Biobanks and cell laboratories keep samples in screw-cap vials, thousands to a freezer. They need an 81-place cryovial box: a lidded freezer box that holds the vials upright, 9 x 9, at the 14.2 mm pitch their pickers use. A user must find a place without opening the box, and the lid must close only the right way round, or places get misread.

The box lives at -80 °C or in nitrogen vapour, in steel racks made for a 133 x 133 mm plan, or in stacks. Gloved hands work it. It is washed, wiped with 70% ethanol and autoclaved empty with its lid off. Standing water would freeze the vials in.

The maker is a plastics moulder. Its presses fill at 130 MPa at most, and one person assembles the boxes.

| Target or limit | Value |
|---|---|
| Volume | 200,000 a year |
| Works cost | under €2.50 |
| Empty mass | 170 g at most |
| Rack bays | 135 to 140 mm wide, 54 to 57 mm high; 2 mm of height left free for frost |
| Vials | 12.4 mm tube, flat 12 mm foot, cap to 13.5 mm wide and 14 mm tall; 48 to 49 mm high, 4.3 g full |
| Vial standing proud, for gripping | 12 mm or more |
| Cap top off its place | 1.5 mm at most |
| Lid pull-off | under 15 N |
| Full box tipped over | lid stays on |
| Iced-in vial pulled with 25 N | nothing else comes out of the box |
| Stack on top | 6 full boxes, shifting 1 mm at most on each other |
| Temperature | -196 to 121 °C |
| Washing | no standing water |
| Assembly | under 20 s |

**Design reasoning**

## What 81 vials leave for the walls

The outer row of vials is centred 4 x 14.2 = 56.8 mm from the middle, and the box ends at 66.5 mm. With 12.9 mm holes, 66.5 - 56.8 - 6.45 = 3.25 mm is left at each side for every wall and gap. That rules out anything outside or between the walls.

Height is as tight: 0.5 mm foot rim, 1.0 mm floor under the vial, 49 mm vial, 1 mm of air, 1.1 mm roof and 0.4 mm stacking ribs make 53.0 mm. A 52 mm box would have to give up the air over the tallest cap. I keep the air, which leaves a shortfall in the lowest racks. The buyer has to choose: 1 mm for frost in 54 mm bays, or no air over 49 mm vials.

The loads are small. A full box weighs 150 + 81 x 4.3 = 498 g, so six on top press with 29.3 N. The worst load inside is the 25 N pull on an iced-in vial.

## Keeping the caps in line

| Way to hold the vials | Result | Verdict |
|---|---|---|
| Dividers moulded into the tray, 20 mm tall, 1.0 mm at the tip | one piece fewer, but with draft and play a 49 mm vial leans about 2.3 mm at its cap, towards a corner of its square cell | over 1.5 mm |
| The same, 31 mm tall | 16 x 130 x 31 x 1.2 mm = 77 cm³, 93 g, against about 60 g for a deck; the box reaches some 183 g | over 170 g |
| Separate deck with round holes, over seats in the floor | cap strays about 1.1 mm | chosen |

The deck's top is at 33 mm. A 48 mm vial on its seat, 1.5 mm up, ends at 49.5 mm, so 16.5 mm stands proud and its cap clears the deck by 2.5 mm.

The 12.9 mm hole gives the tube 0.5 mm of play and leaves a 1.3 mm web to the next hole. A plain plate would let a vial swing while it is lowered, so each hole has a 9 mm sleeve. In it the foot strays up to about 1.9 mm. Low ribs between the seats slope down from each crossing. A straying foot lands on their slopes and slides into its seat, which is 0.5 mm deep.

## One plastic for nitrogen and autoclave

| Material | For | Against |
|---|---|---|
| PP | cheap, autoclavable | brittle at -80 °C, milky |
| PMMA | clear | softens in the autoclave |
| Polysulfone | clear, takes the heat | at about €15/kg, 150 g costs €2.25, nearly the whole aim |
| PC | clear, tough when cold, takes 121 °C; about €0.45 a box at €3/kg | crazes after many autoclave cycles and in strong alkali |

PC wins. All three pieces are PC, so they shrink together in the cold and their fits stay.

## Holding the deck without screws

Screws or welding would cost time, and a welded deck could not come out for cleaning. The deck snaps in instead. Its skirt stands on eight ribs in the base, 14.5 mm up. Two lugs, 21 mm wide, click into windows in the front and rear walls. Each catches 0.76 mm deep: its nose is 65.65 mm from the middle and the wall's inner face 64.89 mm. A ramp below the lug springs the walls apart on the way in, and the flat top holds against a pull. The window's top is 0.3 mm above the lug, so that both lugs click in spite of moulding scatter. Once home, the snap is unstressed.

A pull at the side of the deck tips it about the far ribs: 25 x (57 + 64) / 64 = 47 N on the two lugs together. Even if one lug takes it all, with the deck slid 0.24 mm away from it, 47 / (21 x 0.52) = 4.3 MPa.

## A lid with no room for a latch

In a 135 mm bay the box has 1 mm to spare on each side, so a hinge or latch would have to fit inside the 3.25 mm. A plain loose lid falls off when the box tips. The lid therefore grips by friction.

The deck stands 3.5 mm above the base's rim, and this band guides the lid. A separate guiding lip on the base would need a third wall. The lid has 0.43 to 0.46 mm of play a side on the band. Two ridges inside each side wall take up that play and press 0.5 mm further. They sit 50 mm from the middle, where I estimate the skirt gives at 13 N/mm. At a friction of 0.3 the grip is 4 x 13 x 0.5 x 0.3 = 7.8 N. If each moulding is 0.2 mm off in width, it ranges from 4.7 to 10.9 N.

This grip fails with lid and box 100 K apart. Before release the lid's hold must be changed and tested, to carry a full box, 4.5 N below the lid, when the lid is warm and let go under 15 N when it is cold.

The rear corners of all three pieces are cut at 45 degrees and the front ones are round. Put on wrongly, the lid lands with a cut corner on a round corner of the deck and stands 3.5 mm high. Through the clear roof, sixteen printed lines show one cell over each hole.

## Water out, boxes in line

Seventy-two 3 mm drains lie between the places, and each breaks into two seats, so every seat has a way out. Four notches, 15 mm wide, let the water out through the foot rim.

On the deck, a closed gate dimple would keep a drop. A groove, 2 mm wide and level with the dimple's floor, therefore crosses each one and opens into the holes on both sides. It reaches 7.1 mm from the gate, and the holes begin 10.0 - 6.5 = 3.5 mm from it.

The foot rim also encloses the four ribs on the lid below, with 0.4 mm of play. The recess is 0.5 mm deep and the ribs 0.4 mm high, so the weight rests on the rim and not on the ribs.

## Moulding 200,000 a year

| Piece | Material | Process | What it asks of the shape |
|---|---|---|---|
| Base | teal PC | injection moulding, fed under the floor | 0.5 degrees of draft; 1.2 mm walls, 1.5 mm at the rim; two slides for the windows; gate sunk in a dimple |
| Deck | teal PC | injection moulding, hot runner with four pin gates | parting at the top of the lugs, so no slide; bores widen downwards; pockets between the sleeves prevent thick spots |
| Lid | clear PC | injection moulding from the centre, then screen printing | 1 degree of draft; ridges along the pull; gate sunk in a round mark |

The base is the hardest to fill. From its gate to the farthest rim corner is about 130 mm, or 110 times the 1.2 mm wall. I estimate 115 MPa. But some 100 mm of the way is floor, only 1.0 mm thick under the vials, so the filling must be calculated with it before the mould is cut.

Nothing is bought in for the box; users have their own vials.

## Putting it together

1. Trim the gates of base and lid, and print the lid.
2. Stand the base in a fixture.
3. Match the cut corners and press the deck in until both lugs click.
4. Try a gauge vial.
5. Press the lid down to the rim.

## Check against the brief

The new hold for the lid, required below before release, is not yet in the model: it still has the friction grip, with its play to front and rear.

| Target | Verdict |
|---|---|
| 200,000 a year | not shown yet: one moulding per piece suits it, and 200,000 x 20 s = 1,111 h suits one assembler, but the press hours must be worked out from the moulds' cycle times |
| Under €2.50 | not costed; served by PC, three pieces, no fasteners and only two slides; press time, moulds, printing and labour must be added up before release |
| 170 g | met: 125 cm³ x 1.2 g/cm³ = 150 g |
| Rack bays | width met, 133 mm; height met from 55 mm up at the drawn 53.0 mm, with nothing over for scatter, so the drawings must allow none upwards; missed in 54 mm bays, where 1 mm is left |
| Vials fit | met: 0.5 mm in the hole, 1 mm over the tallest cap |
| 12 mm proud | met, 16.5 mm |
| Cap within 1.5 mm | met, about 1.1 mm with the deck's own play: 0.59 + (0.59 + 0.35) x 18.1 / 30.9 |
| Place found with box shut | met; lines only, so places are counted from the cut corners |
| Lid closes one way | met: any other way it stands 3.5 mm high |
| Pull-off under 15 N | to be tested at even temperature: 11.3 N at most by estimate, with the lid's weight. Missed with a lid 100 K colder than its box, which grips harder: 4 x 13 x 1.1 x 0.3 + 0.4 = 17.6 N |
| Lid stays on when tipped | to be tested at even temperature: vials and lid weigh 3.8 N, least grip 4.7 N. Missed with a warm lid on a cold box: at 100 K apart it grows 0.4 mm a side and loses most of its grip |
| 25 N on an iced vial | to be tested cold; 4.3 MPa on a lug at worst |
| Stack of six | load met: on 460 mm of rim, 2.15 mm inside the wall, 6 x 29.3 x 2.15 / (460 x 1.1²) = 0.7 MPa where the roof meets the wall, less in the base; PC yields at about 60 MPa. Shift met between a box and the lid below: 0.4 mm each way, or 0.6 mm if each moulding is 0.2 mm off in width. Missed from base to base, by 0.1 mm, if the lid and deck also slip their 0.7 mm to front or rear: the lid's new hold must also take up its play there before release, for 0.4 + 0.24 = 0.64 mm each way, to be measured on a stack because moulding scatter adds to it. From end to end that is 1.28 mm: if the buyer counts the limit so, the play of the stacking ribs and deck must shrink too |
| -196 to 121 °C | to be tested, with repeated autoclaving and with 70% ethanol wiped on the closed box and its printed lines |
| No standing water | to be tested. On the deck, a groove opens each of the four gate dimples into two holes, but a washing trial must show that the drop runs out. Below, every seat has a drain, but a film may cling in the 0.5 mm gap under the floor and in the narrower one round the deck |
| Under 20 s | to be tested |
| 130 MPa | to be calculated with the thin floor, then tested; 115 MPa estimated from the 1.2 mm wall |

Other trade-offs: until the lid's hold is changed, a full box lifted by the lid can drop, so the box must be carried by its base. Caps of 13.5 mm stand 0.7 mm apart, so a full block needs a picker. Lid and picker have yet to be tried in freezer gloves. Round-bottomed vials are guided by the sleeves alone.

design.py (build123d, millimetres) builds the pieces and their assembly, and ends with product, the parts list, where each made piece names the folder of its shop programs. Its other words: bodies: what moves as one, the first standing still; joins: how the copies of a body hold; joints: a tree, each at 0 in the pose drawn; after: joints that move first; holds_by: the pair that keeps a setting, or hand, or load; loose: taken away before the rest moves; stops: copies that meet at the end of a range; order: each copy with the way it comes from, and how far; show: about six seconds of the product at work; comes_out: pulls right out; carries: the load of its use; yearly: how many are made in a year; spec: the ratings, loads, sizes and flows of such a product.

FILE: design.py
from math import copysign, radians, sqrt, tan

from build123d import *


# Outside: cryobox, 133 x 133, 50 high inside; 53 over the stacking ribs
SIDE = 133
CORNER_R, LEAST_R = 3, 1  # front corners
CUT, CUT_R = 5, 1.5  # rear corners, which key the deck and the lid
RIM = 29.5  # where the lid lands on the base
DECK_TOP = 33
CLEAR_H = 50  # from the seats to the lid's ceiling
WALL = 1.5
DRAFT = 0.5
EDGE_R = 0.3

# Places: cryovial hole, 9 x 9 at 14.2
COUNT = 9
PITCH = 14.2
HOLE = 12.9
LEAD_IN, LEAD_IN_W = 0.6, 0.2
QUARTER = 2.5 * PITCH  # the base's ribs and the deck's gates lie between the places

# Base
BAND, BAND_STEP = 5.5, 0.3
WINDOW_W, WINDOW_H, WINDOW_TOP = 24, 3, 17.2
FOOT, FOOT_R = 0.5, 2  # foot rim
NOTCH_W = 15  # outlets in the foot rim
FLOOR = FOOT + WALL
FLOOR_R = 0.6
SEAT_D, SEAT_DEPTH = 12.7, 0.5
SEAT_Z = FLOOR - SEAT_DEPTH
GUIDE_W, GUIDE_L, GUIDE_H = 1, 14, 3.5
DRAIN_D = 3
POST_W, POST_OUT = 1, 2.5  # ribs that carry the deck
BASE_GATE, BASE_DIMPLE_D, BASE_DIMPLE_DEPTH = (PITCH / 2, PITCH / 2), 5, 0.2

# Deck
DECK_INSET = WALL + 0.35  # slides in the base and in the lid
SLEEVE_H = 9
POCKET, POCKET_R, POCKET_DRAFT = 4.8, 0.6, 1
SKIRT_END, SKIRT_LEAD = 14.5, 2  # lower edge, lead-in angle
LUG_W, LUG_OUT, LUG_NOSE = 21, 1, 0.5
LUG_PLAY = 0.3  # room past the catch
LUG_TOP = WINDOW_TOP - LUG_PLAY
DIMPLE_D, DIMPLE_DEPTH = 4, 0.4
GROOVE_W = 2  # drains the dimples
PIP_D, PIP_H = 1.2, 0.2  # what a pin gate leaves

# Lid
LID_DRAFT = 1
LID_ROOF = 1.1
LID_TOP = SEAT_Z + CLEAR_H + LID_ROOF
LID_EDGE_R = 0.8
RIB_L, RIB_W, RIB_H, RIB_R, RIB_AT = 40, 2.5, 0.4, 0.1, 60.8
STACK_PLAY = 0.4  # between these ribs and the foot rim of the next box
LINE_W, LINE_DEPTH = 0.5, 0.04
GATE_MARK_D, GATE_MARK_DEPTH = 8, 0.1
RIDGE_W, RIDGE_GRIP, RIDGE_NOSE = 1, 0.5, 1.2  # friction ridges
RIDGE_AT = 50  # here the skirt is springy (13 N/mm), so the lid grips over the mouldings' scatter

# Vials: cryovial, 2 ml, 12.4 x 48
VIAL_D, VIAL_H, VIAL_BORE = 12.4, 48, 9.4
VIAL_FOOT_D, VIAL_SKIRT, VIAL_WALL = 12, 4, 1
VIAL_THREAD, VIAL_LEAD, CAP_GAP = 11, 2.5, 0.3  # the rim seals before the skirt lands
CAP_D, CAP_H, CAP_TOP_D, CAP_CROWN = 13.2, 14, 11.5, 4
RECESS_D, RECESS_DEPTH = 9.2, 6.5
PLUG_H, PLUG_STEM, PLUG_SOCKET = 8, 7, 7.4  # inside-thread cap
NECK_H = CAP_H - RECESS_DEPTH - VIAL_WALL
FLUTES, FLUTE_R = 36, 0.25
VIAL_PLACES = [(column * PITCH, row * PITCH, SEAT_Z) for row in (1, 0, -1) for column in range(-2, 3)]

UP = (Align.CENTER, Align.CENTER, Align.MIN)
DOWN = (Align.CENTER, Align.CENTER, Align.MAX)


def lean(height, angle=DRAFT):
    """How far a drafted face moves over a height."""
    return height * tan(radians(angle))


def outline(inset=0):
    """The plan of the box: round front corners, cut rear corners."""
    with BuildSketch() as plan:
        Rectangle(SIDE - 2 * inset, SIDE - 2 * inset)
        chamfer(plan.vertices().group_by(Axis.Y)[-1], CUT - inset * (2 - sqrt(2)))
        fillet(plan.vertices().sort_by(Axis.Y)[2:], CUT_R)
        fillet(plan.vertices().group_by(Axis.Y)[0], max(CORNER_R - inset, LEAST_R))
    return plan.sketch


def drafted(inset, wide_z, narrow_z, angle=DRAFT):
    """The plan, extruded with draft from its wide end to its narrow end."""
    with BuildPart() as block:
        with BuildSketch(Plane.XY.offset(wide_z)):
            add(outline(inset))
        extrude(amount=narrow_z - wide_z)
        draft(block.faces().filter_by(Plane.XY, reverse=True), Plane.XY.offset(wide_z), copysign(angle, narrow_z - wide_z))
    return block.part


def make_guides():
    """Ribs along the lines between the places; each slopes down from a crossing."""
    with BuildPart() as guides:
        with BuildSketch(Plane.XZ), Locations((0, SEAT_Z)), GridLocations(PITCH, 0, COUNT + 1, 1):
            Polygon((-GUIDE_L / 2, 0), (GUIDE_L / 2, 0), (0, GUIDE_H), align=None)
        row = extrude(amount=GUIDE_W / 2, both=True, mode=Mode.PRIVATE)
        with PolarLocations(0, 2, angular_range=180), GridLocations(0, PITCH, 1, COUNT - 1):
            add(row)
    return guides.part


def make_base():
    with BuildPart() as base:
        add(drafted(0, RIM, RIM - BAND))
        add(drafted(BAND_STEP, RIM, 0))
        fillet(base.edges().group_by(Axis.Z)[0], FLOOR_R)

        # The hollow has a seat under each place, and leaves guides that lead a leaning vial's foot into it
        with BuildPart(mode=Mode.SUBTRACT) as hollow:
            add(drafted(WALL, RIM, FLOOR))
            fillet(hollow.edges().group_by(Axis.Z)[0], FLOOR_R)
            with Locations((0, 0, FLOOR)), GridLocations(PITCH, PITCH, COUNT, COUNT):
                Cone(SEAT_D / 2, SEAT_D / 2 + SEAT_DEPTH, SEAT_DEPTH, align=DOWN)
            add(make_guides(), mode=Mode.SUBTRACT)

        # Recess inside the foot rim, for the ribs of the lid below; two notches on either side let it drain
        recess = 2 * (RIB_AT + STACK_PLAY) + RIB_W
        with BuildSketch():
            RectangleRounded(recess, recess, FOOT_R)
            with GridLocations(SIDE, 2 * QUARTER, 2, 2):
                Rectangle(NOTCH_W, NOTCH_W)
        extrude(amount=FOOT, mode=Mode.SUBTRACT)

        # The gate is sunk in a dimple, under a crossing of the guides
        with Locations((*BASE_GATE, FOOT)):
            Cylinder(BASE_DIMPLE_D / 2, BASE_DIMPLE_DEPTH, align=UP, mode=Mode.SUBTRACT)

        # The drains lie between the vials, and each breaks into the seats before and behind it
        with GridLocations(PITCH, PITCH, COUNT, COUNT - 1):
            Hole(DRAIN_D / 2, SEAT_Z + GUIDE_H)

        # Two ribs on each wall carry the deck
        with BuildSketch(Plane.XY.offset(FLOOR)):
            with PolarLocations(SIDE / 2 - WALL - POST_OUT / 2, 4), Locations((0, -QUARTER), (0, QUARTER)):
                Rectangle(POST_OUT, POST_W + 2 * lean(SKIRT_END - FLOOR))
        extrude(amount=SKIRT_END - FLOOR, taper=DRAFT)

        # Windows for the deck's lugs
        with Locations((0, 0, WINDOW_TOP)):
            Box(WINDOW_W, SIDE, WINDOW_H, align=DOWN, mode=Mode.SUBTRACT)
    return base.part


def make_deck():
    sleeve_end = DECK_TOP - SLEEVE_H
    bore_h = DECK_TOP - LEAD_IN - SKIRT_END
    inside = DECK_INSET + WALL
    with BuildPart() as deck:
        add(drafted(DECK_INSET, LUG_TOP, DECK_TOP))
        add(drafted(DECK_INSET, LUG_TOP, SKIRT_END, SKIRT_LEAD))
        fillet(deck.edges().group_by(Axis.Z)[-1], EDGE_R)
        add(drafted(inside - lean(LUG_TOP - SKIRT_END), SKIRT_END, sleeve_end), mode=Mode.SUBTRACT)

        # Pockets from below leave a sleeve round each hole; the corners have no room for one
        with BuildSketch(Plane.XY.offset(sleeve_end)):
            with GridLocations(PITCH, PITCH, COUNT + 1, COUNT + 1):
                RectangleRounded(POCKET, POCKET, POCKET_R, rotation=45)
            add(outline(inside + lean(sleeve_end - LUG_TOP)), mode=Mode.INTERSECT)
            with GridLocations(COUNT * PITCH, COUNT * PITCH, 2, 2):
                Circle(POCKET, mode=Mode.SUBTRACT)
        extrude(amount=SLEEVE_H - WALL, taper=POCKET_DRAFT, mode=Mode.SUBTRACT)

        # Cryovial holes with their lead-ins; the outer ones run on down the skirt
        with Locations((0, 0, DECK_TOP - LEAD_IN)), GridLocations(PITCH, PITCH, COUNT, COUNT):
            Cone(HOLE / 2, HOLE / 2 + LEAD_IN_W, LEAD_IN, align=UP, mode=Mode.SUBTRACT)
            Cone(HOLE / 2 + lean(bore_h), HOLE / 2, bore_h, align=DOWN, mode=Mode.SUBTRACT)

        # Four pin gates, each sunk in a dimple; a groove drains it into the holes on both sides
        with Locations((0, 0, DECK_TOP - DIMPLE_DEPTH)), GridLocations(2 * QUARTER, 2 * QUARTER, 2, 2):
            Cone(DIMPLE_D / 2 - DIMPLE_DEPTH, DIMPLE_D / 2, DIMPLE_DEPTH, align=UP, mode=Mode.SUBTRACT)
            Box(PITCH, GROOVE_W, DIMPLE_DEPTH, rotation=(0, 0, 45), align=UP, mode=Mode.SUBTRACT)
            Cylinder(PIP_D / 2, PIP_H, align=UP)

        # Snap lugs: a ramp below, a flat catch above
        face = SIDE / 2 - DECK_INSET
        root = face - lean(LUG_TOP - SKIRT_END, SKIRT_LEAD)
        with BuildSketch(Plane.YZ):
            Polygon((root, SKIRT_END), (face + LUG_OUT, LUG_TOP - LUG_NOSE), (face + LUG_OUT, LUG_TOP), (root, LUG_TOP), align=None)
            mirror(about=Plane.YZ)
        extrude(amount=LUG_W / 2, both=True)
    return deck.part


def make_ridge():
    """A friction ridge about its own middle; its round nose leads in at the skirt's edge."""
    with BuildPart() as ridge:
        with BuildSketch(Plane.XY.offset(RIM)):
            Rectangle(2 * WALL, RIDGE_W)
        extrude(amount=LID_TOP - RIM, taper=-DRAFT)
        fillet(ridge.edges().group_by(Axis.Z)[0].filter_by(Axis.Y), RIDGE_NOSE)
    return ridge.part


def make_lid():
    crest = SIDE / 2 - DECK_INSET - lean(RIM - LUG_TOP) - RIDGE_GRIP
    with BuildPart() as lid:
        add(drafted(0, RIM, LID_TOP, LID_DRAFT))
        fillet(lid.edges().group_by(Axis.Z)[-1], LID_EDGE_R)

        # The hollow leaves two friction ridges on each side wall
        with BuildPart(mode=Mode.SUBTRACT) as hollow:
            add(drafted(WALL, RIM, LID_TOP - LID_ROOF, LID_DRAFT))
            fillet(hollow.edges().group_by(Axis.Z)[-1], LID_EDGE_R / 2)
            with GridLocations(2 * (crest + WALL), 2 * RIDGE_AT, 2, 2):
                add(make_ridge(), mode=Mode.SUBTRACT)

        with BuildSketch(Plane.XY.offset(LID_TOP)):
            with PolarLocations(0, 2, angular_range=180), GridLocations(PITCH, 0, COUNT - 1, 1):
                Rectangle(LINE_W, SIDE - 2 * WALL)
            with PolarLocations(RIB_AT, 4):  # the middle lines end at the ribs
                Rectangle(SIDE / 2 - RIB_AT, RIB_L, align=(Align.MIN, Align.CENTER), mode=Mode.SUBTRACT)
        extrude(amount=-LINE_DEPTH, mode=Mode.SUBTRACT)

        # The centre gate is sunk in a round mark
        with Locations((0, 0, LID_TOP - GATE_MARK_DEPTH)):
            Cylinder(GATE_MARK_D / 2, GATE_MARK_DEPTH, align=UP, mode=Mode.SUBTRACT)

        # Stacking ribs
        with BuildSketch(Plane.XY.offset(LID_TOP - LINE_DEPTH)):
            with PolarLocations(RIB_AT, 4):
                SlotOverall(RIB_L, RIB_W, rotation=90)
        extrude(amount=LINE_DEPTH + RIB_H)
        fillet(lid.edges().group_by(Axis.Z)[-1], RIB_R)
    return lid.part


def make_tube(shoulder, neck):
    """A self-standing vial tube; a neck above its shoulder carries the outside thread."""
    with BuildPart() as tube:
        Cone(VIAL_FOOT_D / 2, VIAL_D / 2, VIAL_SKIRT, align=UP)
        with Locations((0, 0, VIAL_SKIRT)):
            Cylinder(VIAL_D / 2, shoulder - VIAL_SKIRT, align=UP)
            Cylinder(VIAL_THREAD / 2, shoulder + neck - VIAL_SKIRT, align=UP)
            Cylinder(VIAL_BORE / 2, VIAL_H, align=UP, mode=Mode.SUBTRACT)
        Cylinder(VIAL_BORE / 2, VIAL_SKIRT - VIAL_WALL, align=UP, mode=Mode.SUBTRACT)
    return tube.part


def make_vial():
    return make_tube(VIAL_H - CAP_H - CAP_GAP, NECK_H + CAP_GAP)


def make_plug_vial():
    return make_tube(VIAL_H - PLUG_H, 0)


def make_cap():
    """Outside-thread cap: fluted skirt, plain crown, recessed top with a gate pip."""
    with BuildPart() as cap:
        with BuildSketch():
            Circle(CAP_D / 2)
            with PolarLocations(CAP_D / 2, FLUTES):
                Circle(FLUTE_R, mode=Mode.SUBTRACT)
        extrude(amount=CAP_H - CAP_CROWN)
        with Locations((0, 0, CAP_H)):
            Cone(CAP_D / 2 - EDGE_R, CAP_TOP_D / 2, CAP_CROWN, align=DOWN)
            Cylinder(RECESS_D / 2, RECESS_DEPTH, align=DOWN, mode=Mode.SUBTRACT)
        with Locations((0, 0, CAP_H - RECESS_DEPTH)):
            Cylinder(PIP_D / 2, PIP_H, align=UP)
        Cylinder(VIAL_THREAD / 2, NECK_H, align=UP, mode=Mode.SUBTRACT)
        fillet(cap.edges().group_by(Axis.Z)[-1], EDGE_R)
    return cap.part


def make_plug_cap():
    """Inside-thread cap: a fluted head on a hollow stem."""
    with BuildPart() as cap:
        with BuildSketch():
            Circle(VIAL_D / 2)
            with PolarLocations(VIAL_D / 2, FLUTES):
                Circle(FLUTE_R, mode=Mode.SUBTRACT)
        extrude(amount=PLUG_H - CAP_CROWN / 2)
        Cylinder(VIAL_BORE / 2, PLUG_STEM, align=DOWN)
        with Locations((0, 0, PLUG_H)):
            Cylinder(VIAL_D / 2, CAP_CROWN / 2, align=DOWN)
            Cylinder(RECESS_D / 2, RECESS_DEPTH, align=DOWN, mode=Mode.SUBTRACT)
            Cylinder(PLUG_SOCKET / 2, PLUG_H + PLUG_STEM - VIAL_WALL, align=DOWN, mode=Mode.SUBTRACT)
        fillet(cap.edges().group_by(Axis.Z)[-1], EDGE_R)
    return cap.part


if __name__ == "__main__":
    vial, cap = make_vial(), make_cap()
    on_vial = Pos(0, 0, VIAL_H - CAP_H)
    assembly = Compound(children=[
        Location() * make_base(),  # Base-1
        Location() * make_deck(),  # Deck-1
        Location() * make_lid(),  # Lid-1
        Location(VIAL_PLACES[0]) * make_plug_vial(),  # Inside-thread vial-1
        Location(VIAL_PLACES[0]) * Pos(0, 0, VIAL_H - PLUG_H) * make_plug_cap(),  # Inside-thread cap-1
        *[Location(place) * vial for place in VIAL_PLACES[1:]],  # Vial
        Location(VIAL_PLACES[1]) * on_vial * cap,  # Yellow cap-1
        *[Location(place) * on_vial * cap for place in VIAL_PLACES[2:]],  # White cap
    ])

# Each vial with its cap, in the order of VIAL_PLACES
VIALS = {"vial 1": ["Inside-thread vial-1", "Inside-thread cap-1"], "vial 2": ["Vial-1", "Yellow cap-1"],
         **{f"vial {n + 1}": [f"Vial-{n}", f"White cap-{n - 1}"] for n in range(2, len(VIAL_PLACES))}}
OUTSIDE_THREAD = {"bought": "cryovial 2 ml, outside thread", "material": "PP medical", "prop": True}
INSIDE_THREAD = {"bought": "cryovial 2 ml, inside thread", "material": "PP medical", "prop": True}
NECK_THREAD = {"male": True, "d": VIAL_THREAD, "pitch": VIAL_LEAD, "from": [0, 0, VIAL_H - CAP_H + NECK_H], "to": [0, 0, VIAL_H - CAP_H]}
CAP_THREAD = {"male": False, "d": VIAL_THREAD, "pitch": VIAL_LEAD, "from": [0, 0, 0], "to": [0, 0, NECK_H]}
LID_LIFT, LID_CLEAR, VIAL_LIFT = 110, 25, 50
CAP_TURN = 360 * NECK_H / VIAL_LEAD

# Where the hands take hold
BOX_GRIP = {"grip": "Base-1", "at": [SIDE / 2 - BAND_STEP, 0, RIM / 2]}
LID_GRIP = {"grip": "Lid-1", "at": [0, -SIDE / 2, (RIM + LID_TOP) / 2], "hold": "Base-1", "by": [["Lid-1", "Deck-1"]]}
PICKED, PICKED_AT = "vial 15", Vector(VIAL_PLACES[-1])  # front right; a full block needs a picker
TUBE, CAP = VIALS[PICKED]
CAP_GRIP = {"grip": CAP, "at": list(PICKED_AT + Vector(CAP_D / 2, 0, VIAL_H - CAP_H / 2).rotate(Axis.Z, 45))}  # on its flutes
IN_HOLE = {**CAP_GRIP, "joint": PICKED, "hold": "Base-1", "by": [[TUBE, "Deck-1"]]}
ON_THREAD = {**CAP_GRIP, "joint": "cap", "hold": TUBE, "by": [[CAP, TUBE]]}

product = {
    "name": "81-place polycarbonate cryovial box",
    "yearly": 200000,
    "pieces": {
        "Base": {"folder": "base", "material": "PC", "finish": "#35a9b0 plastic"},
        "Deck": {"folder": "deck", "material": "PC", "finish": "#35a9b0 plastic"},
        "Lid": {"folder": "lid", "material": "PC", "finish": "clear"},
        "Vial": {**OUTSIDE_THREAD, "finish": "#e4e4e0 plastic", "grams": 1.7, "threads": [NECK_THREAD]},
        "White cap": {**OUTSIDE_THREAD, "finish": "#ecebe8 plastic", "grams": 0.6, "threads": [CAP_THREAD]},
        "Yellow cap": {**OUTSIDE_THREAD, "finish": "#f5cf1b plastic", "grams": 0.6, "threads": [CAP_THREAD]},
        "Inside-thread vial": {**INSIDE_THREAD, "finish": "#e4e4e0 plastic", "grams": 1.8},
        "Inside-thread cap": {**INSIDE_THREAD, "finish": "#f5cf1b plastic", "grams": 0.5},
    },
    "bodies": {"box": ["Base-1", "Deck-1"], "lid": ["Lid-1"], **VIALS, PICKED: [TUBE], "cap": [CAP]},
    "joins": [["Deck-1", "Base-1", "snap"]],  # a thumb on the rim eases it out, for cleaning only, so it has no joint
    "joints": [
        {"name": "lid", "type": "slide", "on": "box", "moves": "lid", "at": [0, 0, RIM], "axis": [0, 0, 1],
         "range": [0, LID_LIFT], "loose": True, "holds_by": ["Lid-1", "Deck-1"]},
        *[{"name": name, "type": "slide", "on": "box", "moves": name, "at": list(place), "axis": [0, 0, 1],
           "range": [0, VIAL_LIFT], "loose": True, "after": {"lid": LID_LIFT}} for name, place in zip(VIALS, VIAL_PLACES)],
        {"name": "cap", "type": "screw", "on": PICKED, "moves": "cap", "at": list(PICKED_AT), "axis": [0, 0, 1],
         "pitch": VIAL_LEAD, "range": [0, CAP_TURN], "comes_out": True, "after": {"lid": LID_LIFT, PICKED: VIAL_LIFT}},
    ],
    "stops": [{"joint": "lid", "at": 0, "between": ["Lid-1", "Base-1"]},
              {"joint": "cap", "at": 0, "between": [CAP, TUBE]}],
    "order": [
        {"put": ["Base-1"]},
        {"put": ["Deck-1"], "from": [0, 0, 1], "travel": 20},
        *[{"put": copies, "from": [0, 0, 1], "travel": VIAL_LIFT} for copies in VIALS.values()],
        {"put": ["Lid-1"], "from": [0, 0, 1], "travel": 30},
    ],
    "show": [
        {"move": {"lid": LID_LIFT}, "seconds": 1.2},
        {"move": {PICKED: VIAL_LIFT}, "seconds": 1},
        {"move": {"cap": CAP_TURN}, "seconds": 1},
        {"move": {"cap": 0}, "seconds": 1},
        {"move": {PICKED: 0}, "seconds": 1},
        {"move": {"lid": 0}, "seconds": 1.2},
    ],
    "carries": [{"on": ["Lid-1"], "newtons": 30}],  # six full boxes on top
    "spec": {
        "size": [SIDE, SIDE, LID_TOP + RIB_H],
        "mates": [["Deck-1", "cryovial hole"], ["Base-1", "cryobox"]],
        "grams": 150,  # without vials
        "loads": [{"on": "Deck-1", "newtons": 30, "way": [0, 0, 1]}],  # pull on the snap
        "wetted": [TUBE, CAP],
        "meets": ["water", "ethanol", "autoclave"],  # the box is autoclaved empty, with its lid off
        "range_c": [-196, 121],
        "acts": [
            {"act": "slide the box from its rack", "mate": "cryobox bay", **BOX_GRIP, "from": 0, "to": SIDE,
             "by": ["friction on the shelf", "ice"], "curve": [[0, 0], [0.5, 3], [3, 0.6], [SIDE, 0.6]], "source": "worked; the frost is guessed"},
            {"act": "pull the lid off", "joint": "lid", **LID_GRIP, "from": 0, "to": LID_CLEAR,
             "curve": [[0, 0], [LUG_PLAY, 1], [0.4, 8.2], [2.3, 6.3], [2.7, 0.4], [3.1, -2], [3.4, 0.43], [LID_CLEAR, 0.43]],
             "source": "worked; the deck first rises by the play of its lugs"},
            {"act": "tube from hole", **IN_HOLE, "from": 0, "to": VIAL_LIFT,
             "curve": [[0, 0], [0.5, 0.03], [VIAL_LIFT, 0.02]], "source": "worked"},
            {"act": "screw cap open", **ON_THREAD, "from": 0, "to": CAP_TURN,
             "curve": [[0, 0], [3, 60], [30, 5], [CAP_TURN, 2]], "source": "usual for cryovials"},
            {"act": "screw cap close", **ON_THREAD, "from": CAP_TURN, "to": 0,
             "curve": [[CAP_TURN, 2], [30, 5], [0, 120]], "source": "usual for cryovials"},
            {"act": "put the vial back", **IN_HOLE, "from": VIAL_LIFT, "to": 0,
             "curve": [[VIAL_LIFT, -0.02], [0.5, -0.02], [0, 0]], "source": "worked"},
            {"act": "press the lid on", "joint": "lid", **LID_GRIP, "from": LID_CLEAR, "to": 0,
             "curve": [[LID_CLEAR, -0.43], [3.1, -0.43], [2.7, 11], [2, 5.5], [0.1, 7.3], [0, 12]], "source": "worked"},
            {"act": "lift", "mate": "cryobox", **BOX_GRIP, "from": 0, "to": 10,
             "by": ["weight"], "curve": [[0, 0], [0.2, 1.8], [10, 1.8]], "source": "worked"},
        ],
    },
}
